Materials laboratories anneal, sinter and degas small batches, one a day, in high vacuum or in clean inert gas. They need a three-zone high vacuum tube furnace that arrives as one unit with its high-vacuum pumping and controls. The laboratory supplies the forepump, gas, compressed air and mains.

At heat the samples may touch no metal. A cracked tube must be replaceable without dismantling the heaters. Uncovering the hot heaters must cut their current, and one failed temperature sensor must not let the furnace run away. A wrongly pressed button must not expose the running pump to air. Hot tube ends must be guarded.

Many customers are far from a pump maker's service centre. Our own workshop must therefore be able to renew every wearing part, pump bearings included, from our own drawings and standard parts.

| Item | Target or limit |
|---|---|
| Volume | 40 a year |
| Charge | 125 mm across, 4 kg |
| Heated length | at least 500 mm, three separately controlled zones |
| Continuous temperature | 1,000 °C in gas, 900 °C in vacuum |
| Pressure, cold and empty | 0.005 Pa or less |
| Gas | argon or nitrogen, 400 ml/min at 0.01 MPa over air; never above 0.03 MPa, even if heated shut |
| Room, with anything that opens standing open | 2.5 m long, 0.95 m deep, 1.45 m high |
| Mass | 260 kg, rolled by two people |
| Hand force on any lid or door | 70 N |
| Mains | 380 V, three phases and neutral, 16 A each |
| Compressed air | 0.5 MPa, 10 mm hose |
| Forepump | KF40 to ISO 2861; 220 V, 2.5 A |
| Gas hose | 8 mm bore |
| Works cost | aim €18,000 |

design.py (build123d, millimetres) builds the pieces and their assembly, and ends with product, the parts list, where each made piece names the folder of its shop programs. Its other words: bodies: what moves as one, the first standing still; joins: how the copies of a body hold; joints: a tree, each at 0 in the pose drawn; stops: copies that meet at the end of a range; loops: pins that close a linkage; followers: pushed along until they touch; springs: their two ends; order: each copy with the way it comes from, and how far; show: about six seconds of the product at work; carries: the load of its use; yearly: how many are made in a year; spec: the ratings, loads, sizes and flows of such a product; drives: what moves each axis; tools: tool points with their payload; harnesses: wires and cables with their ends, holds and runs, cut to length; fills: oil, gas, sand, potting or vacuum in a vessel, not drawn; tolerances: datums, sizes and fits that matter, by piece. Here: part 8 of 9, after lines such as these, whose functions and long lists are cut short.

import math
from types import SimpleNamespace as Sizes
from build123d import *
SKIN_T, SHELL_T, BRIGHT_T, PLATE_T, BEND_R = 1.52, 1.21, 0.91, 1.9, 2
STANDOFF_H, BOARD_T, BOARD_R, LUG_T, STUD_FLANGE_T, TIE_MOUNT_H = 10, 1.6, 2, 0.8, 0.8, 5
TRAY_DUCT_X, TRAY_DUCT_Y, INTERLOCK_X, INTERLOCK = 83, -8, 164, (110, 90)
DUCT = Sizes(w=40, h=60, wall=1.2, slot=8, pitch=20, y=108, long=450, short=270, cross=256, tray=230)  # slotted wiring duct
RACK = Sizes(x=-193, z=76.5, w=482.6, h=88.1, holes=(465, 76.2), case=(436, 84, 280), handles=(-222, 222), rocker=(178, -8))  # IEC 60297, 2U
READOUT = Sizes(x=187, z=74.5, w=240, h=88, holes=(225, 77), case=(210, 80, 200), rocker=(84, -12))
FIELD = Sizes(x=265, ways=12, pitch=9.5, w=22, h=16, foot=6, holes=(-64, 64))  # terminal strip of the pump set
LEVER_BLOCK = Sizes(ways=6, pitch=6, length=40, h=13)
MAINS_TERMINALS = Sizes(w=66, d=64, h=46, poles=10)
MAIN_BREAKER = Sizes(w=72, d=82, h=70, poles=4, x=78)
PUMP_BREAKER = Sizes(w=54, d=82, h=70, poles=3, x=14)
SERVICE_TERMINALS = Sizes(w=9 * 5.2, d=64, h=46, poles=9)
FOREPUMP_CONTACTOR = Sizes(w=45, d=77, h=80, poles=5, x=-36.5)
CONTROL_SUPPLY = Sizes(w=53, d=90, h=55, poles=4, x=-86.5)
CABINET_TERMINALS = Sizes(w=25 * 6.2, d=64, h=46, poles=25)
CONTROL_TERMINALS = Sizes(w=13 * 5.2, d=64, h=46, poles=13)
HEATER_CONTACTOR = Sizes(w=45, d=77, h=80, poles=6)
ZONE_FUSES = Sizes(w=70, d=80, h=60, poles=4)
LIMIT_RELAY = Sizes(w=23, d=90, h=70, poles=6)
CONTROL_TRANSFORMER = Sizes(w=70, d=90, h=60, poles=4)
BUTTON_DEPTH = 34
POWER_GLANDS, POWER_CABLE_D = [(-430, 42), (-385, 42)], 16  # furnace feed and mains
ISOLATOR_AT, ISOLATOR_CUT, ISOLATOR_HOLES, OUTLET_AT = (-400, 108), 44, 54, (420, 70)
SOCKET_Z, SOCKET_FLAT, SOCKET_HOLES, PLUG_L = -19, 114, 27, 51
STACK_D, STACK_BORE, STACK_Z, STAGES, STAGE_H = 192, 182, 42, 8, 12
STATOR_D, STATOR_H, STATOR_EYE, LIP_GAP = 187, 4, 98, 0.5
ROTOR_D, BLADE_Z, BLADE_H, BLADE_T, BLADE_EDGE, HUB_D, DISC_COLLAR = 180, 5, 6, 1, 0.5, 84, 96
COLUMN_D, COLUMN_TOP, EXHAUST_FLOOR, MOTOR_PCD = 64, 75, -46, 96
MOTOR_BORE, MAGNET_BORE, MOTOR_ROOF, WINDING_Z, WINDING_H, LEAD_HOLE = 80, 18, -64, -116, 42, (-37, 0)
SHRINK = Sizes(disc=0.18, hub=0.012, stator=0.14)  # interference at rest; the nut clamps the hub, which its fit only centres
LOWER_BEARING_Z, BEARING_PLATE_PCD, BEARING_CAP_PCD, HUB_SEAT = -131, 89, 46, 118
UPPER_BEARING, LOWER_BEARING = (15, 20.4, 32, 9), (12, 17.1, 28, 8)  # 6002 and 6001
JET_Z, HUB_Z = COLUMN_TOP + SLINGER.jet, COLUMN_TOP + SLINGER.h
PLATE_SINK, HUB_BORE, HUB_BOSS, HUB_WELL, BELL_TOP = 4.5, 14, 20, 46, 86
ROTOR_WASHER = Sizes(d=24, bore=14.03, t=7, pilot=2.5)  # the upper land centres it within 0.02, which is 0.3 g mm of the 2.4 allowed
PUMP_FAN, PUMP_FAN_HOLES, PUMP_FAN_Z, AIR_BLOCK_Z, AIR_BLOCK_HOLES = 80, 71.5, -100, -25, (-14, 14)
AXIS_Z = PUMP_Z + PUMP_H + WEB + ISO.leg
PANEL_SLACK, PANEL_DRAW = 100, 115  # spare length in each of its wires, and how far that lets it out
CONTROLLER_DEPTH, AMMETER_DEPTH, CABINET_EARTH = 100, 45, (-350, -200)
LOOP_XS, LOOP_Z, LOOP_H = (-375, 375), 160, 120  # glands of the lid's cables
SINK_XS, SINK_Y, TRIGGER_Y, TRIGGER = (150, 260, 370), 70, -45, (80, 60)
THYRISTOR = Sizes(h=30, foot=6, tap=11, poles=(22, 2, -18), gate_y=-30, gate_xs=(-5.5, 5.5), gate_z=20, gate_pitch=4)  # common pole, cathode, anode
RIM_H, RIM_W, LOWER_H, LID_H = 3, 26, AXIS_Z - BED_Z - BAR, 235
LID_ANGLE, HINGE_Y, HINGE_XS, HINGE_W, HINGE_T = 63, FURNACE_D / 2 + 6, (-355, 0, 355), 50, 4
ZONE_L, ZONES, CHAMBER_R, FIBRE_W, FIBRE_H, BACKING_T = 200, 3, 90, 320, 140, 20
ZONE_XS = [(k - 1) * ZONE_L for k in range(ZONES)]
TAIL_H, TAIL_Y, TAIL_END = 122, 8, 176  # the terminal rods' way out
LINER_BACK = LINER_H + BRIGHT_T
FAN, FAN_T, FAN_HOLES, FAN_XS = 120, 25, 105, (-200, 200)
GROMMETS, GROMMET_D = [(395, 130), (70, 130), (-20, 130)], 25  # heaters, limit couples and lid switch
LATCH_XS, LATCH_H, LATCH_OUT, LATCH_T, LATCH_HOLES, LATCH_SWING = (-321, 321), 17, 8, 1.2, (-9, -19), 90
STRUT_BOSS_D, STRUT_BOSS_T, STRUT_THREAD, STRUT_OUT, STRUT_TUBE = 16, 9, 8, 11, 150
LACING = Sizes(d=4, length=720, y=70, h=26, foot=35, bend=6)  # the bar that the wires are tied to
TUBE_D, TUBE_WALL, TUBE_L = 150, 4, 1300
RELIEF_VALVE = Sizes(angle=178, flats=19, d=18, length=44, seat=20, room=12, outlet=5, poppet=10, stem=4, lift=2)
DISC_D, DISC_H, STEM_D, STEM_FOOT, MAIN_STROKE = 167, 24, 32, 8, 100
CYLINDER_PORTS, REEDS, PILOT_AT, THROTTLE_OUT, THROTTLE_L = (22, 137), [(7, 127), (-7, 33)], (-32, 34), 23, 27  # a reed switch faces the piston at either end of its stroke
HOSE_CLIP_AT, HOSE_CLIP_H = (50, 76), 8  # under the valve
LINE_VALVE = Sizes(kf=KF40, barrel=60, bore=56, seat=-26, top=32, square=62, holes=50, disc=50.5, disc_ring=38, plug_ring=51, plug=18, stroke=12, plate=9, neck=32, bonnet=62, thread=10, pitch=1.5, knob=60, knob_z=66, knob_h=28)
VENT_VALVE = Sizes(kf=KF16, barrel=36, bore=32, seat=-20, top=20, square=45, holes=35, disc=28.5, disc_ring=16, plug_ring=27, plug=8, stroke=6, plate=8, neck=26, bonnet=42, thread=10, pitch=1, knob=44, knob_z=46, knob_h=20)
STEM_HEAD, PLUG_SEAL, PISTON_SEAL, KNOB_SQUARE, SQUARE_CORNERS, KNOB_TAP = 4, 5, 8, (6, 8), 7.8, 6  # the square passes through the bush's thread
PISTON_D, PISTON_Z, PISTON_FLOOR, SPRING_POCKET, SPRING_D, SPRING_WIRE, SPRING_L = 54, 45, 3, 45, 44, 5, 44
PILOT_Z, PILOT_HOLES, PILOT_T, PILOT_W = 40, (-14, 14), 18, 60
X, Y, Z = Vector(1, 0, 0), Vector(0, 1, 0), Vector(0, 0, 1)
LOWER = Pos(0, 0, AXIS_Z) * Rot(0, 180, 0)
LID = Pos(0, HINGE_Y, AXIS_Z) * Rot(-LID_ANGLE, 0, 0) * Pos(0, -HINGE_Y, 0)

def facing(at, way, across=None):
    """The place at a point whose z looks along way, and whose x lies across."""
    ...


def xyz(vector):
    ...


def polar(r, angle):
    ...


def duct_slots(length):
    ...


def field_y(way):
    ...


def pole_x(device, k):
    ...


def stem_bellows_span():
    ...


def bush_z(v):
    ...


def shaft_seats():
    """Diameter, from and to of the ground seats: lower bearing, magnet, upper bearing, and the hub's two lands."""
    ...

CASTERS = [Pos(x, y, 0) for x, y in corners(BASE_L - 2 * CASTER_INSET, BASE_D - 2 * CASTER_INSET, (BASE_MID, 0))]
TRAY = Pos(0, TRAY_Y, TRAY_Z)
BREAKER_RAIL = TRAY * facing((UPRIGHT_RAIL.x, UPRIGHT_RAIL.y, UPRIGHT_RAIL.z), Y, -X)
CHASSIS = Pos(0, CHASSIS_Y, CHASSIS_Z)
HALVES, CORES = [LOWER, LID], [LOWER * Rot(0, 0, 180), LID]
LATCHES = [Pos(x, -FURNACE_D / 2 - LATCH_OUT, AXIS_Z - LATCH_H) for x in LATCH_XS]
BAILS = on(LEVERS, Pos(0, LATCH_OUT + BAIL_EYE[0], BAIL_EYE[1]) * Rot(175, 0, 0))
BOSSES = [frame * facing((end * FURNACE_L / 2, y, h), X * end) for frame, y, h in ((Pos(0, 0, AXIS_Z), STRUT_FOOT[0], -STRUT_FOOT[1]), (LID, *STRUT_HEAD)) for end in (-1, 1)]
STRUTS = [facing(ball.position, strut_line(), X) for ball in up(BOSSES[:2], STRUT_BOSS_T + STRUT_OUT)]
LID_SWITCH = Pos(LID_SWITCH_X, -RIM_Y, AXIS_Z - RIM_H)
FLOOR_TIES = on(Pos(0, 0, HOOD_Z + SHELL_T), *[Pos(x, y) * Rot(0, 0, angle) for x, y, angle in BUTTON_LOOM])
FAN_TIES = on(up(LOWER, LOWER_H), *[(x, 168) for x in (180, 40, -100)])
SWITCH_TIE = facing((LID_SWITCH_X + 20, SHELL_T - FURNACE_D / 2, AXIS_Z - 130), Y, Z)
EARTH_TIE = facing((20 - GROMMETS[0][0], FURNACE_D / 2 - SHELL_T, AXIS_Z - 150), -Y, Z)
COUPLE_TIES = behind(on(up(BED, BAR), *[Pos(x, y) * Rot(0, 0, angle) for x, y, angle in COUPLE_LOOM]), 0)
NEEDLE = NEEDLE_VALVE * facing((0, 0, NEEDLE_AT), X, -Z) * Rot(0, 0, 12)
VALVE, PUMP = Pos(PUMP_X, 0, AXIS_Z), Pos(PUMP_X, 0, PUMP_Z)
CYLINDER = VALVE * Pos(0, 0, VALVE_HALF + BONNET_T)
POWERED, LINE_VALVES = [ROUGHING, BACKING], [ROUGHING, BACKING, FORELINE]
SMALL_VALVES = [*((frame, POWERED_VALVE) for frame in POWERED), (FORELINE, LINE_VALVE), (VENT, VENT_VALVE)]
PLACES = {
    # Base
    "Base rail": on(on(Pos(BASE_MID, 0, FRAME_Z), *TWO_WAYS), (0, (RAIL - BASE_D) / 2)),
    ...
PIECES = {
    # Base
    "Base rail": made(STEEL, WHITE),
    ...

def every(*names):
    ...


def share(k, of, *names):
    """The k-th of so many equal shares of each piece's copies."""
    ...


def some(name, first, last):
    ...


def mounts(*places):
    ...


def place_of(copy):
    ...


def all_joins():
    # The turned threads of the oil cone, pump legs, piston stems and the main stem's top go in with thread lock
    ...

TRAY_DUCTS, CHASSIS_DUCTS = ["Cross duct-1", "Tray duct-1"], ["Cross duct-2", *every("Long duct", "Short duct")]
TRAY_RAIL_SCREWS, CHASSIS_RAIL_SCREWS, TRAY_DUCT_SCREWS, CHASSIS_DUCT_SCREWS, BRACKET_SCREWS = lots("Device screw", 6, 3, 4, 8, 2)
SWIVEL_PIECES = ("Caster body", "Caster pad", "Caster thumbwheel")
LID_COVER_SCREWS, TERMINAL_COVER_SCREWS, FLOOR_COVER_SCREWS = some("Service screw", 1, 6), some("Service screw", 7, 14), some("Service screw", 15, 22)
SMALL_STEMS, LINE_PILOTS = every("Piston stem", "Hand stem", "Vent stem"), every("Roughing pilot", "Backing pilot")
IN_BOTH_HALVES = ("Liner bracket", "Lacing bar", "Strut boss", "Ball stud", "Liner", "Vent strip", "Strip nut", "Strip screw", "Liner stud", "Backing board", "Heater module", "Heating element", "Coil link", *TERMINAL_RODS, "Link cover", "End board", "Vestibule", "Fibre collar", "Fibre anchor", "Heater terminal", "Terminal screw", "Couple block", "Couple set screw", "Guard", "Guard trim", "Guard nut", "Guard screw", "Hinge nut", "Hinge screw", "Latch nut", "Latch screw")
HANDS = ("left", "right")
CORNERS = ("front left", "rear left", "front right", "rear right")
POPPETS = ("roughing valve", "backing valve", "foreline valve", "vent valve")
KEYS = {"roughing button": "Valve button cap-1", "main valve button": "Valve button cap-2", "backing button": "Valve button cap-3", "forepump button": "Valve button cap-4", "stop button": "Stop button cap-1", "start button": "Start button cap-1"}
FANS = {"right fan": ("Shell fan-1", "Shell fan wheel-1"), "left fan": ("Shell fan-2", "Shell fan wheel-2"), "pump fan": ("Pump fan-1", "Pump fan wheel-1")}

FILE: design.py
def poppet(k):
    own = [SMALL_STEMS[k], every("Line disc", "Vent disc")[k], every("Line disc seal", "Vent disc seal")[k], *share(k, 4, "Circlip", "Stem seal")]
    return own + (share(k, 2, "Actuator piston", "Piston seal") if k < 2 else [every("Handwheel", "Vent knob")[k - 2], *share(k - 2, 2, "Knob screw", "Knob cap")])


def joint(name, kind, place, travel=None, parent="frame", **more):
    """A joint along or about the z of a place; it moves the body of its own name."""
    place = place_of(place) if isinstance(place, str) else Plane(place)
    return {"name": name, "type": kind, "on": parent, "moves": name, "at": xyz(place.origin), "axis": xyz(place.z_dir)} | ({"range": travel} if travel else {}) | more


def point(frame, *at):
    return xyz((frame * Pos(*at)).position)


def mate(copy, name, z, way):
    """A flange whose face lies at the height z of its piece."""
    place = place_of(copy)
    return [copy, name, xyz(place.origin + place.z_dir * z), xyz(place.z_dir * way)]


def bore_fit(z, size):
    """A bore on the piece's axis that seats a bearing or a shrink fit, or in which a seal runs."""
    return {"at": [0, 0, z], "size": size, "ra": 0.8}


def stacked(r, low, high, *fits):
    """Eight of these heights add up within the blades' gap of 1 mm."""
    return {"general": "ISO 2768-fH", "datums": [[r, 0, low]], "features": [{"at": [r, 0, high], "place": 0.02}, *fits]}


def turns(v):
    return 360 * v.stroke / v.pitch


# ======== Cables and hoses ========

# The interlock board's plugs: ways 1 to 12 of the field terminals, and each valve button's contact and lamp
FIELD_NETS = ("MAIN_COIL", "GND", "+24V", "IS_OPEN", "+24V", "IS_SHUT", "+24V", "GND", "ROUGHING_COIL", "GND", "BACKING_COIL", "GND")
BUTTON_NETS = (("IS_SHUT", "ROUGHING_KEY", "ROUGHING_COIL", "GND"), ("MAIN_FREE", "MAIN_KEY", "IS_OPEN", "GND"), ("FOREPUMP_COIL", "BACKING_KEY", "BACKING_COIL", "GND"), ("+24V", "FOREPUMP_KEY", "FOREPUMP_COIL", "GND"))
# The main valve's button is fed through two make contacts in turn: the drive's "at speed", and the readout's set point, under 10 Pa in the tube
PERMIT_NETS = ("BACKING_COIL", "AT_SPEED", "AT_SPEED", "MAIN_FREE")

# Currents at 220 V. The neutral carries no more than the most loaded phase.
AMPS = Sizes(zone=10, control=0.5, drive=3.2, readout=0.2, supply=0.3, forepump=2.5)
FURNACE_AMPS = dict.fromkeys(("L1", "N"), AMPS.zone + AMPS.control) | dict.fromkeys(("L2", "L3"), AMPS.zone)
PUMP_AMPS = dict.fromkeys(("L2", "N"), AMPS.drive + AMPS.readout + AMPS.supply) | {"L3": AMPS.forepump}


def end(copy, by, at, out, row=None, **more):
    """An end on a copy, in the piece's own coordinates."""
    place = place_of(copy)
    ways = {key: xyz(place.from_local_coords(Vector(way)) - place.origin) for key, way in (("out", out), ("row", row)) if way}
    return {"on": copy, "by": by, "at": xyz(place.from_local_coords(Vector(at)))} | ways | more


def rail_end(copy, device, first, last, hand):
    """Terminals first to last of a rail device, on its rear side for hand 1."""
    x = (pole_x(device, first - 1) + pole_x(device, last - 1)) / 2
    return end(copy, "ferrule", (x, hand * device.d / 2, device.h - 28), Y * hand, X, pitch=round(device.w / device.poles, 2))


def gland(copy):
    place = place_of(copy)
    return {"by": copy, "at": xyz(place.origin + place.z_dir * 8), "along": xyz(place.z_dir)}


def laced(k, x, beside, after):
    """A stainless steel tie on the lacing bar of half k."""
    return {"tie": f"Lacing bar-{k + 1}", "at": point(HALVES[k], x if k else -x, LACING.y + beside, LINER_BACK + LACING.h), "along": [1, 0, 0], "after": after}


def tied(place, d):
    """A bundle d across, tied to the mount at that place."""
    return {"tie": mounts(place)[0], "at": point(place, 0, 0, TIE_MOUNT_H + d / 2), "along": xyz(Plane(place).x_dir)}


def tied_along(key, places, d):
    return {f"{key}{n}": tied(place, d) for n, place in enumerate(places, 1)}


def loose_end(at, out):
    return {"by": "open", "at": list(at), "out": xyz(out)}


def hank(first, loops):
    """Spare lead, coiled on top of the main valve's inlet flange."""
    return [xyz((808 + 31 * u, 17 * v - 18, AXIS_Z + 101 + 3 * (first + k / 6) + 5 * v)) for k in range(6 * loops) for u, v in [polar(1, -60 - 60 * k)]]


def lead(name, a, b, via, cable, dressed=False, **holds):
    """One cable or hose from end a to end b; a dressed one is bent to shape as far as its gland g."""
    run = ["a", *(list(step) if isinstance(step, tuple) else step for step in via), "b"]
    runs = [{"via": run[: run.index("g") + 1], "dressed": True}, run[run.index("g") :]] if dressed else [run]
    return {"name": name, "after": "Buffer screw-1", "ends": {"a": a, "b": b}, "holds": {key: gland(hold) if isinstance(hold, str) else hold for key, hold in holds.items()}, "runs": runs, "cables": [cable | {"from": "a", "to": "b"}]}


def cable(kind, d, amps, *pairs, **cores):
    """Cores are net and colour, pin for pin."""
    return {"kind": kind, "d": d, "cores": [[net, str(k), str(k), colour, 0 if net == "PE" else amps] for k, (net, colour) in enumerate([*pairs, *cores.items()], 1)]}


def hose(colour, d=6, bore=4):
    return {"kind": f"{colour} PU hose {d}x{bore}", "d": d}


def field_end(first, last, hand=1):
    return end("Field terminals-1", "ferrule", (hand * FIELD.w / 2, field_y((first + last) / 2), 9), X * hand, Y, pitch=FIELD.pitch)


def readout_end(x, by):
    return end("Vacuum readout-1", by, (x, -15, -READOUT.case[2]), -Z, X, fitted_in_place=True)


def chain(net, wire, amps, *pins):
    """Wires from pin to pin; where two meet, they share a twin ferrule."""
    return [[net, a, b, wire, amps] for a, b in zip(pins, pins[1:])]


def earths(wire, *pairs):
    """Protective wires, one to a clamp or stud; the PE terminals meet in their rail."""
    return [["PE", a, b, wire, 0] for a, b in pairs]


def loom(name, after, ducts, ends, wires, taps, lengths, ways=()):
    """Wires that run in slotted ducts, the cross duct first.

    Each end's branch leaves by the slot nearest to it, or to its point in taps, and passes its points in ways.
    """
    places = {duct: place_of(duct) for duct in ducts}
    sizes = {duct: getattr(DUCT, duct.split()[0].lower()) for duct in ducts}
    slots_at = {(duct, x): places[duct].from_local_coords((x, 0, DUCT.h / 2)) for duct in ducts for x in duct_slots(sizes[duct])}
    holds, runs, stations = {}, [], {duct: {} for duct in ducts}

    def breakout(duct, at):
        key = next((key for key, hold in holds.items() if hold["at"] == xyz(at)), f"y{len(holds) + 1}")
        holds.setdefault(key, {"at": xyz(at), "along": xyz(places[duct].x_dir)})
        stations[duct][places[duct].to_local_coords(at).X] = key
        return key

    for duct in ducts[1:]:
        for joining in (duct, ducts[0]):
            breakout(joining, Vector(places[ducts[0]].origin.X, places[duct].origin.Y, places[duct].origin.Z + DUCT.h / 2))
    for key, terminal in ends.items():
        spot = Vector(taps.get(key) or terminal["at"])
        (duct, _), at = min(slots_at.items(), key=lambda slot: (slot[1] - spot).length)
        runs.append({"via": [breakout(duct, at), lengths.get(key, 0), *dict(ways).get(key, ()), key], "cover": "ties"})
    for duct, row in stations.items():
        for a, b in zip(sorted(row), sorted(row)[1:]):
            within = duct if abs(a + b) < sizes[duct] else ducts[0]
            runs.append({"via": [row[a], round(b - a, 1), row[b]], "in": within} | ({"cover": "ties"} if duct == ducts[0] else {}))
    return {"name": name, "after": after, "ends": ends, "holds": holds, "runs": runs, "wires": wires}


def both_rows(key, copy, device):
    """All terminals of a rail device: the supply comes to its rear side, and leaves at the front."""
    return {f"{key}_{row}": rail_end(copy, device, 1, device.poles, hand) for row, hand in (("in", 1), ("out", -1))}


def button_end(copy):
    """Its contact on 1 and 2, its lamp on 3 and 4."""
    return end(copy, "screw", (0, 0, -BUTTON_DEPTH), -Z, X, pitch=4)

def base_wiring():
    """The tray is wired on the bench. The pump breaker hangs behind the main one: instruments on L2, forepump on L3."""
    fitted = "Tray screw-1"
    ends = {"mains": rail_end("Mains terminals-1", MAINS_TERMINALS, 1, 5, 1), "feed": rail_end("Mains terminals-1", MAINS_TERMINALS, 6, 10, 1)}
    ends |= {f"isolator_{row}": end("Isolator-1", "ferrule", ((ISOLATOR_CUT - 1) / 2, 0, z), X, Y, pitch=10, after=fitted) for row, z in (("in", -25), ("out", -48))}
    ends |= both_rows("main", "Main breaker-1", MAIN_BREAKER) | both_rows("pump", "Pump breaker-1", PUMP_BREAKER) | {"service": rail_end("Service terminals-1", SERVICE_TERMINALS, 1, 9, 1)}
    ends |= both_rows("contactor", "Forepump contactor-1", FOREPUMP_CONTACTOR) | both_rows("supply", "Control supply-1", CONTROL_SUPPLY)
    ends |= {"pe": end("Earth stud-1", "ring M4", (0, 0, PLATE_T), Y, Z, after="Earth stud-1"), "socket": end("Forepump socket-1", "solder", (0, 0, -24), -Z, X, pitch=5, after=fitted)}
    ends |= {"frame": end("Earth stud-5", "ring M4", (0, 0, SHELL_T), Y, Z, after="Earth washer-5"), "board": {"board": "Interlock board-1", "ref": "J1"}, "forepump": {"board": "Interlock board-1", "ref": "J4"}}
    wires = earths("4 mm2 green-yellow", ("mains.5", "frame.1"), ("feed.5", "pe.1")) + earths("1.5 mm2 green-yellow", ("service.8", "socket.3"))
    for n, (net, colour) in enumerate((("L1", "brown"), ("L2", "black"), ("L3", "grey"), ("N", "blue")), 1):
        wire, amps = f"4 mm2 {colour}", FURNACE_AMPS[net] + PUMP_AMPS.get(net, 0)
        wires += chain(f"{net}_IN", wire, amps, f"mains.{n}", f"isolator_in.{n}") + chain(f"{net}_ON", wire, amps, f"isolator_out.{n}", f"main_in.{n}") + chain(net, wire, FURNACE_AMPS[net], f"main_out.{n}", f"feed.{n}")
        if net in PUMP_AMPS:
            wires += chain(net, wire, PUMP_AMPS[net], f"main_out.{n}", f"pump_in.{n - 1}")
    live, neutral = "1.5 mm2 brown", "1.5 mm2 blue"
    wires += chain("PUMP_L2", live, PUMP_AMPS["L2"], "pump_out.1", "service.1") + chain("PUMP_L2", live, AMPS.supply, "service.3", "supply_in.1") + chain("PUMP_L3", live, AMPS.forepump, "pump_out.2", "contactor_in.1")
    wires += chain("PUMP_N", neutral, PUMP_AMPS["N"], "pump_out.3", "service.4") + chain("PUMP_N", neutral, AMPS.supply, "service.6", "supply_in.2") + chain("PUMP_N", neutral, AMPS.forepump, "service.5", "contactor_in.2")
    wires += chain("FOREPUMP_L3", live, AMPS.forepump, "contactor_out.1", "socket.1") + chain("FOREPUMP_N", neutral, AMPS.forepump, "contactor_out.2", "socket.2")
    wires += chain("24V_IN", "0.75 mm2 red 600 V", 0.8, "supply_out.1", "board.1") + chain("GND", "0.75 mm2 black 600 V", 0.8, "supply_out.3", "board.2")
    wires += chain("FOREPUMP_COIL", "AWG22 red 600 V", 0.17, "forepump.1", "contactor_in.5") + chain("GND", "AWG22 black 600 V", 0.17, "forepump.2", "contactor_out.5")
    taps = {"socket": point(TRAY, TRAY_DUCT_X, 40), "board": point(TRAY, TRAY_DUCT_X, 20), "forepump": point(TRAY, TRAY_DUCT_X, 40)}
    upright = {"main_in": MAIN_BREAKER, "pump_in": PUMP_BREAKER, "contactor_in": FOREPUMP_CONTACTOR, "supply_in": CONTROL_SUPPLY}
    ways = {key: [point(BREAKER_RAIL, device.x, 0, -15), point(BREAKER_RAIL, device.x, 55, -5)] for key, device in upright.items()}
    lengths = dict(
        mains=80, feed=67, isolator_in=285, isolator_out=275, frame=245, main_in=190, main_out=190, pump_in=190, pump_out=125,
        supply_in=240, supply_out=70, contactor_in=315, contactor_out=130, board=49, forepump=65, pe=85, service=53, socket=405,
    )
    return loom("Base wiring", TRAY_DUCT_SCREWS[0], TRAY_DUCTS, ends, wires, taps, lengths, ways)


def instrument_cords():
    """Each takes every third way of the service terminals."""
    cord = cable("3x1 black cable", 6.8, AMPS.drive, PUMP_L2="brown", PUMP_N="blue", PE="green-yellow")
    first, second = (rail_end("Service terminals-1", SERVICE_TERMINALS, way, way + 6, -1) | {"pitch": SERVICE_TERMINALS.w / 3} for way in (1, 3))
    return [
        lead("Controller cord", first, end("Pump controller-1", "C13", (60, 0, -RACK.case[2]), -Z, X), [280, (-30, -5, 140), (-75, 30, 160), (-105, 70, 185)], cord),
        lead("Readout cord", second, end("Vacuum readout-1", "C13", (-80, 20, -READOUT.case[2]), -Z, X), [210, (60, -15, 165)], cord),
    ]


def interlock_wiring():
    def wire(net):
        return "AWG22 " + {"+24V": "red", "GND": "black"}.get(net, "white")

    field = {
        "name": "Field links", "after": "Field screw-1", "ends": {"board": {"board": "Interlock board-1", "ref": "J3"}, "strip": field_end(1, FIELD.ways, -1)}, "holds": {},
        "runs": [["board", 95, "strip"]], "wires": [[net, f"board.{k}", f"strip.{k}", wire(net), 0.13] for k, net in enumerate(FIELD_NETS, 1)],
    }
    buttons = {
        "name": "Valve buttons", "after": "Tray screw-1",
        "ends": {"board": {"board": "Interlock board-1", "ref": "J2"}} | {f"b{n}": button_end(copy) for n, copy in enumerate(every("Valve button"), 1)},
        "holds": tied_along("t", FLOOR_TIES, 9),
        "runs": [{"via": ["board", 280, point(TRAY, 215, -140, 50), "t1", 120, "t2", 110, "t3"], "cover": "spiral"},
                 *({"via": via, "cover": "ties"} for via in (["t2", 210, "b1"], ["t2", 205, "b2"], ["t3", 205, "b3"], ["t3", 205, "b4"]))],
        "wires": [[net, f"board.{4 * k + pin}", f"b{k + 1}.{pin}", wire(net), 0.03] for k, nets in enumerate(BUTTON_NETS) for pin, net in enumerate(nets, 1)],
    }
    permits = {
        "name": "Main valve permits", "after": "Tray screw-1",
        "ends": {"board": {"board": "Interlock board-1", "ref": "J5"}, "drive": end("Pump controller-1", "pluggable 5.08 2", (200, 25, -RACK.case[2]), -Z, X),
                 "readout": end("Vacuum readout-1", "pluggable 3.81 2", (0, 25, -READOUT.case[2]), -Z, X)},
        "holds": {}, "runs": [{"via": ["board", 330, "drive"], "cover": "twisted"}, {"via": ["board", 315, "readout"], "cover": "twisted"}],
        "wires": [[net, f"board.{k}", pin, wire(net), 0.03] for k, (net, pin) in enumerate(zip(PERMIT_NETS, ("drive.1", "drive.2", "readout.1", "readout.2")), 1)],
    }
    return [field, buttons, permits]


def cabinet_wiring():
    zones = range(1, ZONES + 1)
    ends = {key: rail_end("Cabinet terminals-1", CABINET_TERMINALS, first, last, -1) for key, first, last in (("feed", 1, 5), ("lid", 6, 12), ("fans", 13, 18), ("lower", 19, 25))}
    ends |= {key: rail_end("Control terminals-1", CONTROL_TERMINALS, *row) for key, row in (("common_in", (1, 10, 1)), ("common_out", (1, 10, -1)), ("switch", (11, 13, -1)))}
    ends |= both_rows("contactor", "Heater contactor-1", HEATER_CONTACTOR) | both_rows("fuse", "Zone fuses-1", ZONE_FUSES) | both_rows("transformer", "Control transformer-1", CONTROL_TRANSFORMER)
    ends |= {"limit": rail_end("Limit relay-1", LIMIT_RELAY, 1, 4, -1), "pe": end("Earth stud-2", "ring M4", (0, 0, SKIN_T), Y, Z, after="Earth stud-2")}
    ends |= {key: end(copy, "ring M4", (0, 0, t), out, Z, after=copy) for key, copy, t, out in (("chassis", "Earth stud-6", PLATE_T, X), ("panel", "Panel stud-1", STUD_FLANGE_T, -Y))}
    ends |= {key: button_end(copy) for key, copy in zip(("power", "open", "stop", "start", "selector"), every("Signal lamp", "Stop button", "Start button", "Selector switch"))}
    wires = chain("N", "2.5 mm2 blue", FURNACE_AMPS["N"], "feed.4", "common_out.1")
    wires += earths("2.5 mm2 green-yellow", ("feed.5", "pe.1"), ("lid.7", "chassis.1"), ("lower.7", "panel.1"))
    for n, colour in zip(zones, ("brown", "black", "grey")):
        ends |= {f"{key}{n}": end(screw, "ring M5", (0, 0, -LUG_T), -X, Z, after=screw) for key, screw in zip(("line", "load"), share(n - 1, ZONES, "Pole screw"))}
        ends |= {f"meter{n}": end(f"Ammeter-{n}", "ferrule", (0, 0, -AMMETER_DEPTH), -Z, X, pitch=24), f"pulse{n}": {"board": f"Trigger board-{n}", "ref": "J1"}}
        ends |= {f"pid{n}": end(f"Temperature controller-{n}", "ferrule", (0, -25, -CONTROLLER_DEPTH), -Z, X, pitch=7)}  # supply, pulse and alarm contact
        wires += chain(f"L{n}", f"2.5 mm2 {colour}", FURNACE_AMPS[f"L{n}"], f"feed.{n}", f"contactor_in.{n}")
        path = [(f"ZONE_{n}_ON", f"contactor_out.{n}", f"fuse_out.{n}"), (f"ZONE_{n}_FUSED", f"fuse_in.{n}", f"line{n}.1")]
        path += [(f"ZONE_{n}_FIRED", f"load{n}.1", f"meter{n}.1"), (f"ZONE_{n}_LIVE", f"meter{n}.2", f"lower.{2 * n - 1}"), (f"ZONE_{n}_MID", f"lower.{2 * n}", f"lid.{2 * n - 1}")]
        wires += [[*link, f"2.5 mm2 {colour}", 10] for link in path] + chain("N", "2.5 mm2 blue", 10, f"lid.{2 * n}", f"common_out.{n + 1}")
        wires += chain(f"PULSE_{n}>PULSE", "AWG22 yellow 600 V", 0.02, f"pid{n}.3", f"pulse{n}.1") + chain(f"RETURN_{n}>GND", "AWG22 white 600 V", 0.02, f"pid{n}.4", f"pulse{n}.2")
    wires += chain("L1", "2.5 mm2 brown", 0.5, "contactor_in.1", "fuse_in.4") + chain("CONTROL_L", "0.75 mm2 brown", 0.5, "fuse_out.4", "common_out.8")
    for pin, net, colour, front, rear in ((1, "CONTROL_L", "brown", 9, 8), (2, "N", "blue", 5, 1)):
        wire = f"0.75 mm2 {colour}"
        wires += chain(net, wire, 0.1, f"common_out.{front}", f"fans.{pin}") + chain(net, wire, 0.1, f"common_in.{front}", f"fans.{pin + 3}")
        wires += chain(net, wire, 0.15, f"common_in.{rear}", f"transformer_in.{pin}") + chain(net, wire, 0.1, f"common_out.{front + 1}", *(f"pid{n}.{pin}" for n in zones), f"limit.{pin}")
    hold = {
        "AC_24V": ("transformer_out.1", "selector.1"),
        "SELECTED": ("selector.2", "power.1", "switch.1", "contactor_in.5"),
        "LID_OPEN": ("switch.3", "open.1"),
        "LID_SHUT": ("switch.2", "limit.3"),
        "UNDER_LIMIT": ("limit.4", "pid1.5"),
        "NO_ALARM_1": ("pid1.6", "pid2.5"),
        "NO_ALARM_2": ("pid2.6", "pid3.5"),
        "NO_ALARM_3": ("pid3.6", "stop.1"),
        "READY": ("stop.2", "contactor_in.4", "start.1"),
        "HEATING": ("start.2", "contactor_out.4", "contactor_in.6", "start.3"),
        "STOPPED": ("contactor_out.5", "stop.3"),
        "AC_0V": ("transformer_out.2", "contactor_out.6", "power.2", "open.2", "stop.4", "start.4"),
    }
    wires += [wire for net, pins in hold.items() for wire in chain(net, "0.5 mm2 red 600 V", 0.4, *pins)]
    taps = {f"{key}{n}": point(CHASSIS, x + aside, -DUCT.y) for n, x in zip(zones, SINK_XS) for key, aside in (("pulse", -20), ("line", -65), ("load", -45))}
    taps |= {key: point(CHASSIS, x, -DUCT.y) for x, keys in ((-375, ("lid", "pe")), (-275, ("panel",)), (-215, ("common_out", "switch")), (-155, ("pid2",))) for key in keys}
    lengths = dict(
        chassis=55, common_in=80, common_out=90, contactor_in=110, contactor_out=85, fans=80, feed=90, fuse_in=68, fuse_out=68, lid=115, limit=75, line1=275, line2=255, line3=250,
        load1=225, load2=230, load3=225, lower=100, pe=135, pulse1=50, pulse2=65, pulse3=50, switch=90, transformer_in=90, transformer_out=90,
    )
    to_panel = dict(meter1=190, meter2=190, meter3=190, open=170, panel=205, pid1=115, pid2=115, pid3=115, power=175, selector=170, start=170, stop=170)
    lengths |= {key: length + PANEL_SLACK for key, length in to_panel.items()}
    return loom("Cabinet wiring", "Chassis screw-1", CHASSIS_DUCTS, ends, wires, taps, lengths)


def gate_leads(n, k):
    """Gate and cathode of thyristor k in the module of zone n."""
    tabs = end(f"Thyristor-{n}", "spade 2.8", (THYRISTOR.gate_xs[k - 1], THYRISTOR.gate_y, THYRISTOR.gate_z), Z, X, pitch=THYRISTOR.gate_pitch)
    return {
        "name": f"Zone {n} gate {k}", "after": "Pole screw-1", "ends": {"board": {"board": f"Trigger board-{n}", "ref": f"J{k + 1}", "keyed": "by its length"}, "tabs": tabs}, "holds": {},
        "runs": [{"via": ["board", 110, "tabs"], "cover": "twisted"}], "wires": [[f"{net}{k}", f"board.{pin}", f"tabs.{pin}", f"0.5 mm2 {colour} 600 V", 0.1] for pin, net, colour in ((1, "G", "yellow"), (2, "K", "red"))],
    }


def power_cables():
    return [
        lead("Mains", loose_end((-385, 470, 60), Z), rail_end("Mains terminals-1", MAINS_TERMINALS, 1, 5, -1), [205, (-385, 440, 135), "g", 177],
             cable("5x4 black rubber cable", POWER_CABLE_D, FURNACE_AMPS["N"] + PUMP_AMPS["N"], L1_IN="brown", L2_IN="black", L3_IN="grey", N_IN="blue", PE="green-yellow"), g="Power gland-2"),
        lead("Furnace feed", rail_end("Mains terminals-1", MAINS_TERMINALS, 6, 10, -1), rail_end("Cabinet terminals-1", CABINET_TERMINALS, 1, 5, 1),
             [240, "g", 495, (-455, 420, 160), (-520, 432, 187), (-548, 380, 228), (-555, 300, 280), (-546, 235, 318), "h", 172, (-370, 170, 346)],
             cable("5x4 black rubber cable", POWER_CABLE_D, FURNACE_AMPS["N"], L1="brown", L2="black", L3="grey", N="blue", PE="green-yellow"), g="Power gland-1", h="Power gland-3"),
        lead("Pump motor", end("Pump socket-1", "M23 8", (0, 0, PLUG_L), Z, drawn="Pump plug-1"), end("Pump controller-1", "M23 8", (170, -10, -RACK.case[2]), -Z, X, fitted_in_place=True),
             [665, (715, 20, 394), (682, 80, 371), (667, 200, 321), (671, 330, 275), (690, 440, 232), "g", 1000, (690, 170, 150), (520, 110, 125), (330, 50, 135), (60, 110, 190)],
             cable("8x1 black screened cable", 12, 4, U="black", V="brown", W="grey", HALL_5V="red", HALL_0V="blue", HALL="white", MOTOR_NTC="yellow", PE="green-yellow"), g="Cable gland-1"),
        lead("Pump fan", end("Pump fan-1", "lead", (0, -PUMP_FAN / 2, 20), -Y, X), field_end(7, 8), [375, (935, 160, 258), (894, 200, 256), (822, 380, 190), "g", 590, (720, 240, 135), (555, 232, 125), (360, 200, 125)],
             cable("2x0.5 black cable", 5, 0.15, *zip(FIELD_NETS[6:8], ("brown", "blue"))), True, g="Signal gland-5"),
    ]


def gauge_cables():
    return [
        lead("Pirani gauge", end("Pirani cap-1", "lead", (-20.4, 0, 12), -X, Y), readout_end(80, "M12 4"),
             [970, (690, 90, 905), (705, 165, 790), (712, 215, 670), (698, 240, 570), (690, 262, 492), (702, 310, 414), (719, 390, 268), (720, 405, 190), "g", 800, (720, 120, 125), (500, 0, 125), (320, -5, 150)],
             cable("4x0.14 black screened cable", 5, 0.1, BRIDGE_A="brown", BRIDGE_B="white", BRIDGE_C="blue", BRIDGE_D="black"), True, g="Signal gland-2"),
        lead("Ion gauge supply", end("Ion head-1", "M12 power 3", (9, 0, 100), Z, Y), readout_end(20, "M12 power 3"),  # S-coded, 630 V
             [580, (704, 330, 590), (699, 325, 492), (702, 340, 396), (706, 390, 268), (700, 405, 190), "g", 800, (670, 110, 125), (500, 35, 125), (280, 30, 150)],
             cable("3x0.5 black cable", 5, 2, FILAMENT_A="brown", FILAMENT_B="blue", GRID="black"), True, g="Signal gland-3"),
        lead("Ion collector", end("Ion head-1", "BNC", (-11, 0, 100), Z, Y), readout_end(-40, "BNC"),
             [588, (685, 325, 590), (690, 335, 492), (696, 355, 396), (699, 380, 268), (692, 395, 195), "g", 830, (645, 130, 125), (500, 60, 125), (240, 50, 150)], {"kind": "black coax RG58", "d": 5}, True, g="Signal gland-4"),
    ]


def valve_wiring():
    """The main valve's coil and reed switches meet their cable in a lever connector."""
    nets, half = FIELD_NETS[:6], LEVER_BLOCK.length / 2
    upper, lower = (end("Lever connector-1", "spring", (0, hand * half, 0), Y * hand, X, pitch=LEVER_BLOCK.pitch) for hand in (1, -1))
    pins = [f"{name}.{pin}" for name in ("coil", "open", "shut") for pin in (1, 2)]
    return [
        {"name": "Main valve leads", "after": "Lever connector-1",
         "ends": {"block": upper, "coil": end("Main pilot-1", "lead", (0, 22, 60), Y, X), "open": end("Reed switch-1", "lead", (0, -9, 2), Vector(0, -0.8, 0.6), X), "shut": end("Reed switch-2", "lead", (0, -8, 2), Vector(-0.8, 0, 0.6), Y)},
         "holds": {"y": {"at": [875, 125, 720], "along": [0, 0, 1]}},
         "runs": [{"via": ["open", 819, [915, -72, 911], [872, -68, 882], *hank(3.5, 3)[:-2], [838, 45, 868], [860, 115, 800], "y"], "cover": "grey sleeve", "dressed": True},
                  {"via": ["shut", 744, [916, -68, 886], [880, -72, 871], [848, -62, 864], *hank(0, 3)[:-2], [832, 45, 852], [855, 108, 800], "y"], "cover": "grey sleeve", "dressed": True},
                  {"via": ["coil", 280, [912, 125, 920], [895, 130, 810], "y"], "cover": "sleeve"}, {"via": ["y", 175, [863, 135, 659], "block"], "cover": "sleeve", "dressed": True}],
         "wires": [[net, pin, f"block.{k}", f"AWG26 {('blue', 'brown')[k % 2]}", 0.13] for k, (net, pin) in enumerate(zip(nets, pins), 1)]},
        lead("Main valve cable", lower, field_end(1, 6), [525, (759, 280, 374), (708, 350, 281), (654, 400, 191), "g", 495, (600, 200, 135), (540, 150, 125), (380, 155, 125)],
             cable("6x0.14 black cable", 5, 0.13, *zip(nets, ("brown", "blue", "white", "green", "yellow", "grey"))), g="Signal gland-1") | {"after": "Lever connector-1"},
        {"name": "Side line pilots", "after": "Buffer screw-1",
         "ends": {"strip": field_end(9, 12), "backing": end("Backing pilot-1", "lead", (-6, -46, 9), -X, Y)} | {key: end("Roughing pilot-1", "lead", (-37, 8 * hand, 10), Y * hand) for key, hand in (("plus", -1), ("minus", 1))},
         "holds": {"g": gland("Signal gland-6"), "y": {"at": [1030, 150, 380], "along": [0, 0, 1]}},
         "runs": [{"via": ["plus", 520, [1162, -32, 782], [1153, -37, 752], [1143, -35, 731], [1134, -36, 692], [1116, -20, 681], [1115, 0, 644], [1099, 20, 612], [1101, 55, 542], [1083, 75, 531], [1072, 100, 503], "y"], "cover": "sleeve", "dressed": True},
                  {"via": ["minus", 628, [1168, 38, 796], [1221, 38, 795], [1243, 38, 789], [1255, 42, 775], [1198, 42, 699], [1146, 45, 648], [1134, 45, 611], [1120, 50, 589], [1123, 70, 533], [1077, 106, 507], "y"], "cover": "sleeve", "dressed": True},
                  {"via": ["backing", 240, [1130, 70, 400], [1070, 120, 420], "y"], "cover": "twisted"},
                  {"via": ["y", 460, [990, 220, 230], [911, 300, 208], [866, 375, 196], "g"], "cover": "sleeve", "dressed": True}, {"via": ["g", 645, [828, 280, 151], [760, 225, 135], [555, 250, 125], [360, 228, 125], "strip"], "cover": "sleeve"}],
         "wires": [[net, pin, f"strip.{k}", "AWG20 black", 0.1] for k, (net, pin) in enumerate(zip(FIELD_NETS[8:], ("plus.1", "minus.1", "backing.1", "backing.2")), 1)]},
    ]


def lid_loop(x, cover):
    return {"via": ["lid", 520, [x, 430, 660], [x, 390, 500], "cabinet"], "cover": cover}


def heater_wires(k):
    """The lower half, 0, or the lid, 1. The liner is wired on the bench before it goes into its shell."""
    zones, bench, first = range(1, ZONES + 1), f"Terminal screw-{12 * k + 1}", (19, 6)[k]
    ends = {f"z{n}": end(f"Heater terminal-{ZONES * k + n}", "ferrule", (-11, 0, 13), -X, Y, pitch=2 * TAIL_Y, after=bench) for n in zones}
    ends |= {"rail": rail_end("Cabinet terminals-1", CABINET_TERMINALS, first, first + 6, 1), "pe": end(f"Earth stud-{k + 3}", "ring M4", (0, 0, SHELL_T), Y, Z, after=f"Earth stud-{k + 3}")}
    ends |= {"bond": end(f"Earth stud-{k + 7}", "ring M4", (0, 0, SHELL_T), Y, Z, after=f"Earth stud-{k + 7}")}
    ends |= {"liner": end(f"Liner stud-{k + 1}", "ring M4", (0, 0, STUD_FLANGE_T), Y if k else -Y, Z, after=f"Liner stud-{k + 1}")}
    holds = {key: laced(k, x, -5.5, bench) for key, x in dict(t1=-340, m1=-265, t2=-190, m2=-100, t3=10).items()}
    runs = [["t1", 76, "m1", 76, "t2", 92, "m2", 112, "t3"], *([f"t{n}", length, f"z{n}"] for n, length in zip(zones, (85, 115, 115)))]
    if k:
        holds |= {"lid": gland("Conduit gland-2"), "cabinet": gland("Conduit gland-1")}
        runs += [lid_loop(LOOP_XS[0], "conduit 11"), {"via": ["cabinet", 245, [-340, 170, 430], "rail"], "cover": "braid"}, ["lid", 85, "pe"], ["lid", 165, "bond"], ["t1", 205, "liner"], {"via": ["lid", 285, point(LID, -380, 195, 165), point(LID, -402, 105, 190), point(LID, -380, 56, 188), "t1"], "cover": "braid"}]
    else:
        holds |= {"y": {"at": point(LOWER, *GROMMETS[0], LOWER_H + 40), "along": [0, 0, 1]}, "e": tied(EARTH_TIE, 3.5) | {"after": mounts(EARTH_TIE)[0]}}
        runs += [{"via": ["y", 260, [-320, 150, 380], "rail"], "cover": "braid"}, ["y", 185, point(LOWER, *GROMMETS[0], LOWER_H), "e", 105, "pe"], ["e", 125, "bond"], ["e", 150, "liner"], {"via": ["y", 195, point(LOWER, *GROMMETS[0], LOWER_H), point(LOWER, 400, 95, 182), point(LOWER, 380, 56, 186), "t1"], "cover": "braid"}]
    wires = [[net, f"rail.{2 * n - 2 + pin}", f"z{n}.{pin}", "2.5 mm2 white PTFE", 10] for n in zones for pin, net in enumerate((f"ZONE_{n}_LIVE", f"ZONE_{n}_MID", "N")[k : k + 2], 1)]
    return {"name": ("Lower heaters", "Lid heaters")[k], "after": ("@core 1", "@lid")[k], "ends": ends, "holds": holds, "runs": runs, "wires": wires + earths("2.5 mm2 green-yellow PTFE", ("rail.7", "pe.1"), ("bond.1", "liner.1"))}


def furnace_wiring():
    zones, bench = range(1, ZONES + 1), f"Couple set screw-{ZONES + 1}"
    heads = [end(block, "screw", (0, hand * 14.5, 12), Y * hand, X, pitch=8, after=screw) for block, screw, hand in zip(every("Couple block"), every("Couple set screw"), [-1] * ZONES + [1] * ZONES)]
    # They end on the hot liners: PTFE cores in a silicone jacket
    pairs = [cable("2x0.22 green screened PTFE and silicone type K extension cable", 5.3, 0, **{f"K{n}_PLUS": "green", f"K{n}_MINUS": "white"}) for n in range(1, 2 * ZONES + 1)]
    ties = {f"t{n}": laced(1, x + 110, 4 + n, bench) for n, x in zip(zones, ZONE_XS)} | {f"m{n}": laced(1, x + 10, 4 + n, bench) for n, x in zip(zones, ZONE_XS[1:])}
    couples = {
        "name": "Lid thermocouples", "after": "@lid",
        "ends": {f"c{n}": end(f"Temperature controller-{n}", "screw", (0, 20, -CONTROLLER_DEPTH), -Z, X, pitch=8) for n in zones} | {f"z{n}": head for n, head in zip(zones, heads[ZONES:])},
        "holds": {"lid": gland("Cable gland-3"), "cabinet": gland("Cable gland-2")} | ties | tied_along("u", COUPLE_TIES, 12),
        "runs": [lid_loop(LOOP_XS[1], "braid"), {"via": ["cabinet", 148, "u1", 140, "u2", 135, "u3", 128, "u4", 128, "u5"], "cover": "braid"}, ["u5", 147 + PANEL_SLACK, "c3"], ["u5", 128, "u6", 180 + PANEL_SLACK, "c1"], ["u6", 135 + PANEL_SLACK, "c2"],
                 ["lid", 255, point(LID, 380, 195, 165), point(LID, 380, 130, 195), "t3", 102, "m2", 102, "t2", 102, "m1", 102, "t1"], *([f"t{n}", 145, f"z{n}"] for n in zones)],
        "cables": [pair | {"from": f"c{n}", "to": f"z{n}"} for n, pair in zip(zones, pairs[ZONES:])],
    }
    grommet = point(LOWER, *GROMMETS[1], LOWER_H)
    limit = {
        "name": "Limit thermocouples", "after": "@core 1",
        "ends": {f"c{n}": rail_end("Limit relay-1", LIMIT_RELAY, 2 * n - 1, 2 * n, 1) for n in zones} | {f"z{n}": head for n, head in zip(zones, heads)},
        "holds": {"y": {"at": point(LOWER, *GROMMETS[1], LOWER_H + 40), "along": [0, 0, 1]}, "t": laced(0, 90, 5, "Couple set screw-1")},
        "runs": [["z1", 255, point(LOWER, 170, 100, 172), grommet, "y"], ["z2", 200, point(LOWER, 40, 90, 172), grommet, "y"], ["z3", 145, "t", 240, point(LOWER, 10, 130, 172), grommet, "y"], *(["y", 170, f"c{n}"] for n in zones)],
        "cables": [pair | {"from": f"c{n}", "to": f"z{n}"} for n, pair in zip(zones, pairs)],
    }
    fans = {
        "name": "Shell fans", "after": "@lower shell",
        "ends": {"rail": rail_end("Cabinet terminals-1", CABINET_TERMINALS, 13, 18, 1)} | {f"f{n}": end(f"Shell fan-{n}", "lead", (30, FAN / 2, 18), Y, X) for n in (1, 2)},
        "holds": {"y": {"at": [-270, 150, 440], "along": [0, 0, 1]}} | tied_along("t", FAN_TIES, 5.5),
        "runs": [{"via": via, "cover": "sleeve"} for via in (["rail", 160, "y"], ["y", 148, "t1", 142, "t2", 142, "t3", 148, "f1"], ["y", 145, "f2"])],
        "wires": [[net, f"rail.{3 * n - 3 + pin}", f"f{n}.{pin}", f"0.75 mm2 {colour} 600 V", amps] for n in (1, 2) for pin, net, colour, amps in ((1, "CONTROL_L", "brown", 0.1), (2, "N", "blue", 0.1), (3, "PE", "green-yellow", 0))],
    }
    switch = lead("Lid switch", end("Lid switch-1", "screw", (0, 0, -30), -Z, X, pitch=15), rail_end("Control terminals-1", CONTROL_TERMINALS, 11, 13, 1), [102, "t", 915, point(LOWER, 55, -190, 195), point(LOWER, 50, -90, 205), point(LOWER, -45, -60, 205), point(LOWER, -50, 60, 200), point(LOWER, *GROMMETS[2], LOWER_H), (-20, 175, 470), (-150, 160, 420)],
                  cable("3x0.5 red silicone cable 600 V", 5.5, 0.4, SELECTED="brown", LID_SHUT="black", LID_OPEN="grey"), t=tied(SWITCH_TIE, 5.5)) | {"after": "@lower shell"}
    return [heater_wires(0), heater_wires(1), couples, limit, fans, switch]


def motor_leads():
    leads = [*((phase, "AWG22", 4) for phase in "UVW"), *((net, "AWG28", 0.02) for net in ("HALL_5V", "HALL_0V", "HALL", "MOTOR_NTC"))]
    return {
        "name": "Motor leads", "after": "@socket",
        "ends": {"winding": end("Motor stator-1", "lead", (LEAD_HOLE[0] + 0.5, 0, WINDING_H), Z, Y), "socket": end("Pump socket-1", "solder", (0, 0, -8), -Z, X, pitch=1.6, after="Pump socket-1"),
                 "pe": end("Motor screw-2", "ring M6", (0, 0, -LUG_T), -X.rotate(Axis.Z, 30), Z, after="Motor screw-2")},
        "holds": {}, "runs": [["winding", 115, point(PUMP, *LEAD_HOLE, EXHAUST_FLOOR), point(PUMP, -70, 0, SOCKET_Z), "socket"], ["socket", 90, "pe"]],
        "wires": [[net, f"winding.{k}", f"socket.{k}", f"{size} white PTFE", amps] for k, (net, size, amps) in enumerate(leads, 1)] + [["PE", "socket.8", "pe.1", "AWG20 green-yellow PTFE"]],
    }


def air_hoses():
    feeds = [end("Air block-1", "fitting", (x, 26, 11), Y) for x in (8, -8)]
    throttles = [end(copy, "fitting", (THROTTLE_L, 0, THROTTLE_OUT), X) for copy in every("Throttle")]
    outlets = [end("Main pilot-1", "fitting", (33, 11, z), X) for z in (9, -9)]
    return [
        lead("Air supply", loose_end((885, 420, 60), Z), end("Air block-1", "fitting", (0, 0, 38), Z), [480, (890, 380, 188), (915, 300, 228), (945, 225, 340)], hose("red", 10, 6.5)),
        lead("Main valve air", feeds[0], end("Main pilot-1", "fitting", (-39, 11, 0), -X), [530, (935, 135, 620), (890, 135, 760), (840, 100, 852), (848, 72, 886)], hose("white")),
        lead("Opening air", outlets[0], throttles[0], [185, (1000, 68, 935), (1028, 42, 958), (1032, 10, 950)], hose("blue")),
        lead("Shutting air", outlets[1], throttles[1], [185, (1010, 70, 900), (1036, 38, 912), (1036, 8, 945)], hose("blue")),
        lead("Roughing air", feeds[1], end("Roughing pilot-1", "fitting", (28, 0, PILOT_T / 2), X), [265, (950, 120, 570), "t", 445, (1135, 75, 648), (1218, 65, 660), (1284, 45, 698), (1300, 20, 743), (1276, 5, 778)], hose("white"), t={"by": "Hose clip-1", "at": point(PLACES["Hose clip"][0], 0, 0, HOSE_CLIP_H), "along": [1, 0, 0]}),
        lead("Backing air", end("Roughing pilot-1", "fitting", (-24, -26, PILOT_T / 2), -Y), end("Backing pilot-1", "fitting", (7, PILOT_W / 2 + 12, PILOT_T / 2), Y), [505, (1168, -68, 765), (1180, -75, 704), (1200, -75, 607), (1209, -80, 495), (1207, -85, 398)], hose("white")),
    ]


# Supplies
#   380 V, three phases, neutral and earth, 10.5, 13.7 and 12.5 A: Mains cable, then by the Base wiring to the isolator
#   and the C16 main breaker, behind which lie
#     the Furnace feed, 10 A a phase. The Cabinet wiring leads it through the contactor and, for each zone, a 12 A fuse,
#       thyristor module and ammeter; Lower heaters and Lid heaters put both elements in series.
#       A 2 A fuse on L1 gives 220 V to three controllers, the limit relay, the Shell fans and the control transformer.
#       24 V AC, 1 A, holds the contactor through selector, Lid switch, limit relay, the controllers' three alarm contacts,
#       Off (break) and On (make), and lights four lamps.
#       The Lid thermocouples feed the controllers, whose 12 V pulses reach the gates by the trigger boards;
#       the Limit thermocouples, one a zone, feed the limit relay.
#     the C10 pump breaker, 220 V. L2, 3.7 A: Controller cord (then Pump motor), Readout cord (then three gauge cables)
#       and the control supply. L3, 2.5 A: forepump contactor and socket.
#   24 V DC, 2.5 A, from the control supply: interlock board, Valve buttons, Main valve permits, the forepump contactor's coil,
#     and by the Field links the main pilot and two reed switches (Main valve cable), the Side line pilots and the Pump fan.
#   Earth: from the PE terminals, one wire a clamp, to a stud on the tray, base floor, cabinet, chassis, panel and either
#     shell, and by their cables to both shell fans, both instruments, the forepump socket and the pump. Either liner is
#     wired to a second stud of its shell. The covers' screws have teeth or toothed washers.
#   Air, 0.5 MPa: red hose, air block, white hoses to the three pilots, blue hoses to the main cylinder.
HARNESSES = [
    *power_cables(), base_wiring(), *instrument_cords(), *interlock_wiring(), *gauge_cables(), *valve_wiring(), motor_leads(), *air_hoses(),
    cabinet_wiring(), *(gate_leads(n + 1, k) for n in range(ZONES) for k in (1, 2)), *furnace_wiring(),
]

product = {
    "name": "Three-zone high vacuum tube furnace",
    "yearly": 40,
    "pieces": {name: piece if "bought" in piece else {"folder": name.lower().replace(" ", "_")} | piece for name, piece in PIECES.items()},
    "bodies": {
        "frame": ["Base rail-1"],
        "lid": [*every("Lid shell", "Lid end", "Lid strut post", "Lid leaf", "Lid handle", "Handle plate", "Handle washer", "Handle screw", "Latch keeper"), *share(1, 2, *IN_BOTH_HALVES), *every("Thermocouple", "Couple junction", "Lid cover"), *LID_COVER_SCREWS, "Conduit gland-2", "Cable gland-3", *some("Cable gland nut", 4, 5), "Earth stud-4", "Earth stud-8", *(f"Earth {part}-{n}" for part in ("washer", "nut") for n in (4, 8, 10))],
        **{f"{hand} {body}": [f"{name}-{k + 1}"] for k, hand in enumerate(HANDS) for body, name in (("strut", "Gas spring tube"), ("strut rod", "Gas spring rod"), ("latch", "Latch lever"), ("bail", "Latch bail"))},
        "lid switch": ["Lid switch plunger-1"],
        "main valve": every("Cylinder rod", "Main stem", "Main disc", "Disc set screw", "Main disc seal"),
        **{name: poppet(k) for k, name in enumerate(POPPETS)},
        "needle valve": ["Needle stem-1"],
        "relief valve": ["Relief poppet-1"],
        "flow knob": ["Flowmeter knob-1"],
        "rotor": every("Pump shaft", "Motor magnet", "Upper inner ring", "Lower inner ring", "Oil cone", "Oil slinger", "Rotor hub", "Outlet rotor disc", "Inlet rotor disc", "Rotor washer", "Rotor nut", "Trim screw"),
        **{name: [wheel] for name, (_, wheel) in FANS.items()},
        **{name: [cap] for name, cap in KEYS.items()},
        "selector": ["Selector knob-1"],
        "isolator": ["Isolator handle-1"],
        **{f"{corner} swivel": share(k, 4, *SWIVEL_PIECES) for k, corner in enumerate(CORNERS)},
        **{f"{corner} wheel": share(k, 4, "Caster wheel") for k, corner in enumerate(CORNERS)},
    },
    "joins": all_joins(),

    "joints": [
        joint("lid", "hinge", facing((0, HINGE_Y, AXIS_Z), X), [0, LID_ANGLE], holds_by=["Gas spring tube-1", "Gas spring rod-1"]),
        *(joint(f"{hand} strut", "hinge", facing(strut.position, X)) for hand, strut in zip(HANDS, STRUTS)),
        *(joint(f"{hand} strut rod", "slide", strut * Pos(0, 0, STRUT_TUBE), [-70, 0], f"{hand} strut") for hand, strut in zip(HANDS, STRUTS)),
        # Open, a latch hangs free; shut, its bail hooks the keeper and its lever lies past centre
        *(joint(f"{hand} latch", "hinge", facing(latch.position, X), [0, LATCH_SWING], holds_by="hand") for hand, latch in zip(HANDS, LATCHES)),
        *(joint(f"{hand} bail", "hinge", facing(bail.position, X), None, f"{hand} latch", slack=True) for hand, bail in zip(HANDS, BAILS)),
        joint("lid switch", "slide", LID_SWITCH, [-6, 0]),
        joint("main valve", "slide", CYLINDER, [0, MAIN_STROKE]),
        *(joint(name, "slide", frame * Pos(0, 0, LINE_VALVE.top), [0, LINE_VALVE.stroke]) for name, frame in zip(POPPETS, POWERED)),
        *(joint(name, "screw", frame * Pos(0, 0, bush_z(v)), [0, turns(v)], pitch=v.pitch) for name, (frame, v) in zip(POPPETS[2:], SMALL_VALVES[2:])),
        joint("needle valve", "screw", NEEDLE, [0, 1080], pitch=1),
        joint("relief valve", "slide", "Relief poppet-1", [0, RELIEF_VALVE.lift], holds_by="load"),
        joint("flow knob", "hinge", "Flowmeter knob-1"),  # it screws a needle in and out by a few turns
        joint("rotor", "hinge", PUMP),
        *(joint(name, "hinge", wheel) for name, (_, wheel) in FANS.items()),
        # The four buttons of the base latch inside; the instruments' own keys and rockers have no joints
        *(joint(name, "slide", cap, [-2, 0]) for name, cap in KEYS.items()),
        joint("selector", "hinge", "Selector knob-1", [0, 90]),
        joint("isolator", "hinge", "Isolator handle-1", [0, 90]),
        # The casters' levelling pads and the stands' slots are set once, and have no joints
        *(joint(f"{corner} swivel", "hinge", caster * Pos(0, 0, 66)) for corner, caster in zip(CORNERS, CASTERS)),
        *(joint(f"{corner} wheel", "hinge", wheel, None, f"{corner} swivel") for corner, wheel in zip(CORNERS, every("Caster wheel"))),
    ],
    "loops": [{"between": [f"{hand} strut rod", "lid"], "at": point(boss, 0, 0, STRUT_BOSS_T + STRUT_OUT), "axis": [1, 0, 0]} for hand, boss in zip(HANDS, BOSSES[2:])],
    "followers": [{"joint": "lid switch", "between": ["Lid switch plunger-1", "Lid shell-1"], "toward": 1}],
    "stops": [
        {"joint": "lid", "at": LID_ANGLE, "between": ["Lid shell-1", "Lid bumper-1"]},
        {"joint": "lid", "at": 0, "between": ["Gas spring rod-1", "Gas spring tube-1"]},
        *({"joint": f"{hand} latch", "at": LATCH_SWING, "between": share(k, 2, "Latch lever", "Latch base")} for k, hand in enumerate(HANDS)),
        {"joint": "main valve", "at": 0, "between": ["Main disc-1", "Valve seat-1"]},
        {"joint": "main valve", "at": MAIN_STROKE, "between": ["Cylinder rod-1", "Air cylinder-1"]},
        *({"joint": name, "at": 0, "between": [disc, barrel]} for name, disc, barrel in zip(POPPETS, every("Line disc", "Vent disc"), every("Line barrel", "Vent barrel"))),
        *({"joint": POPPETS[k], "at": LINE_VALVE.stroke, "between": share(k, 2, "Actuator piston", "Actuator cap")} for k in range(2)),
        {"joint": "foreline valve", "at": turns(LINE_VALVE), "between": ["Hand stem-1", "Hand bush-1"]},
        {"joint": "vent valve", "at": turns(VENT_VALVE), "between": ["Vent stem-1", "Vent bush-1"]},
        *({"joint": "relief valve", "at": at, "between": ["Relief poppet-1", "Relief valve-1"]} for at in (0, RELIEF_VALVE.lift)),
    ],
    "springs": [  # without the two gas springs, which push 400 N each, and the pump's two wave washers
        {"copy": "Stem bellows-1", "from": ["main valve", point(VALVE, 0, 0, stem_bellows_span()[0])], "to": ["frame", point(VALVE, 0, 0, stem_bellows_span()[1])]},
        *({"copy": spring, "from": [name, point(seat, 0, 0, 0)], "to": ["frame", point(seat, 0, 0, SPRING_L)]} for name, spring, seat in zip(POPPETS, every("Actuator spring"), PLACES["Actuator spring"])),
    ],
    "drives": [  # cylinders at 0.5 MPa, and at 0.7 MPa for the peak
        {"joint": "main valve", "by": ["Air cylinder-1", "Cylinder rod-1"], "rated": 3500, "peak": 4900, "speed": 100, "brake": False},
        # The air's push on the piston; the spring takes 360 to 790 N of it, and shuts the valve
        *({"joint": POPPETS[k], "by": share(k, 2, "Actuator housing", "Actuator piston"), "rated": 1050, "peak": 1480, "speed": 60, "brake": False} for k in range(2)),
        {"joint": "rotor", "by": ["Motor stator-1", "Motor magnet-1"], "rated": 0.175, "peak": 0.3, "speed": 162000, "brake": False},
        *({"joint": name, "by": list(parts), "rated": 0.005, "peak": 0.01, "speed": 15600, "brake": False} for name, parts in FANS.items()),
    ],
    "tools": [{"on": "Quartz tube-1", "at": [0, 0, round(AXIS_Z - TUBE_D / 2 + TUBE_WALL, 2)], "payload_kg": 5}],  # the boat with its charge, and the two fibre plugs that are loaded with it
    "carries": [{"on": ["Quartz tube-1"], "newtons": 50}],
    "fills": [{"in": "Oil sump-1", "of": "mineral oil", "litres": 0.15}],
    "tolerances": {
        "Pump shaft": {"general": "ISO 2768-fH", "features": [{"at": [d / 2, 0, z + 4], "size": "js5", "ra": 0.4} for d, z, _ in shaft_seats()[:1] + shaft_seats()[2:]]},
        "Rotor washer": {"general": "ISO 2768-fH", "features": [bore_fit(ROTOR_WASHER.t / 2, "H7")]},
        "Motor housing": {"general": "ISO 2768-mK", "features": [bore_fit(z, "H7") for z in (COLUMN_TOP - UPPER_BEARING[3] / 2, WINDING_Z + WINDING_H / 2)]},
        "Bearing plate": {"general": "ISO 2768-mK", "features": [bore_fit(LOWER_BEARING[3] / 2, "H7")]},
        "Rotor hub": {"general": "ISO 2768-fH", "features": [bore_fit((HUB_Z + HUB_SEAT) / 2, "JS6"), {"at": [(HUB_D + SHRINK.disc) / 2, 0, BELL_TOP], "size": "js6"}]},
        **{name: stacked(HUB_D / 2 + 3, 0, STAGE_H, bore_fit(STAGE_H / 2, "JS6")) for name in ("Outlet rotor disc", "Inlet rotor disc")},
        "Stator spacer": stacked(STACK_BORE / 2 + 1, STATOR_H, STAGE_H),
        "Actuator housing": {"general": "ISO 2768-mK", "features": [bore_fit(z, "H8") for z in (LINE_VALVE.top, PISTON_Z + PISTON_SEAL)]},
    },
    "harnesses": HARNESSES,
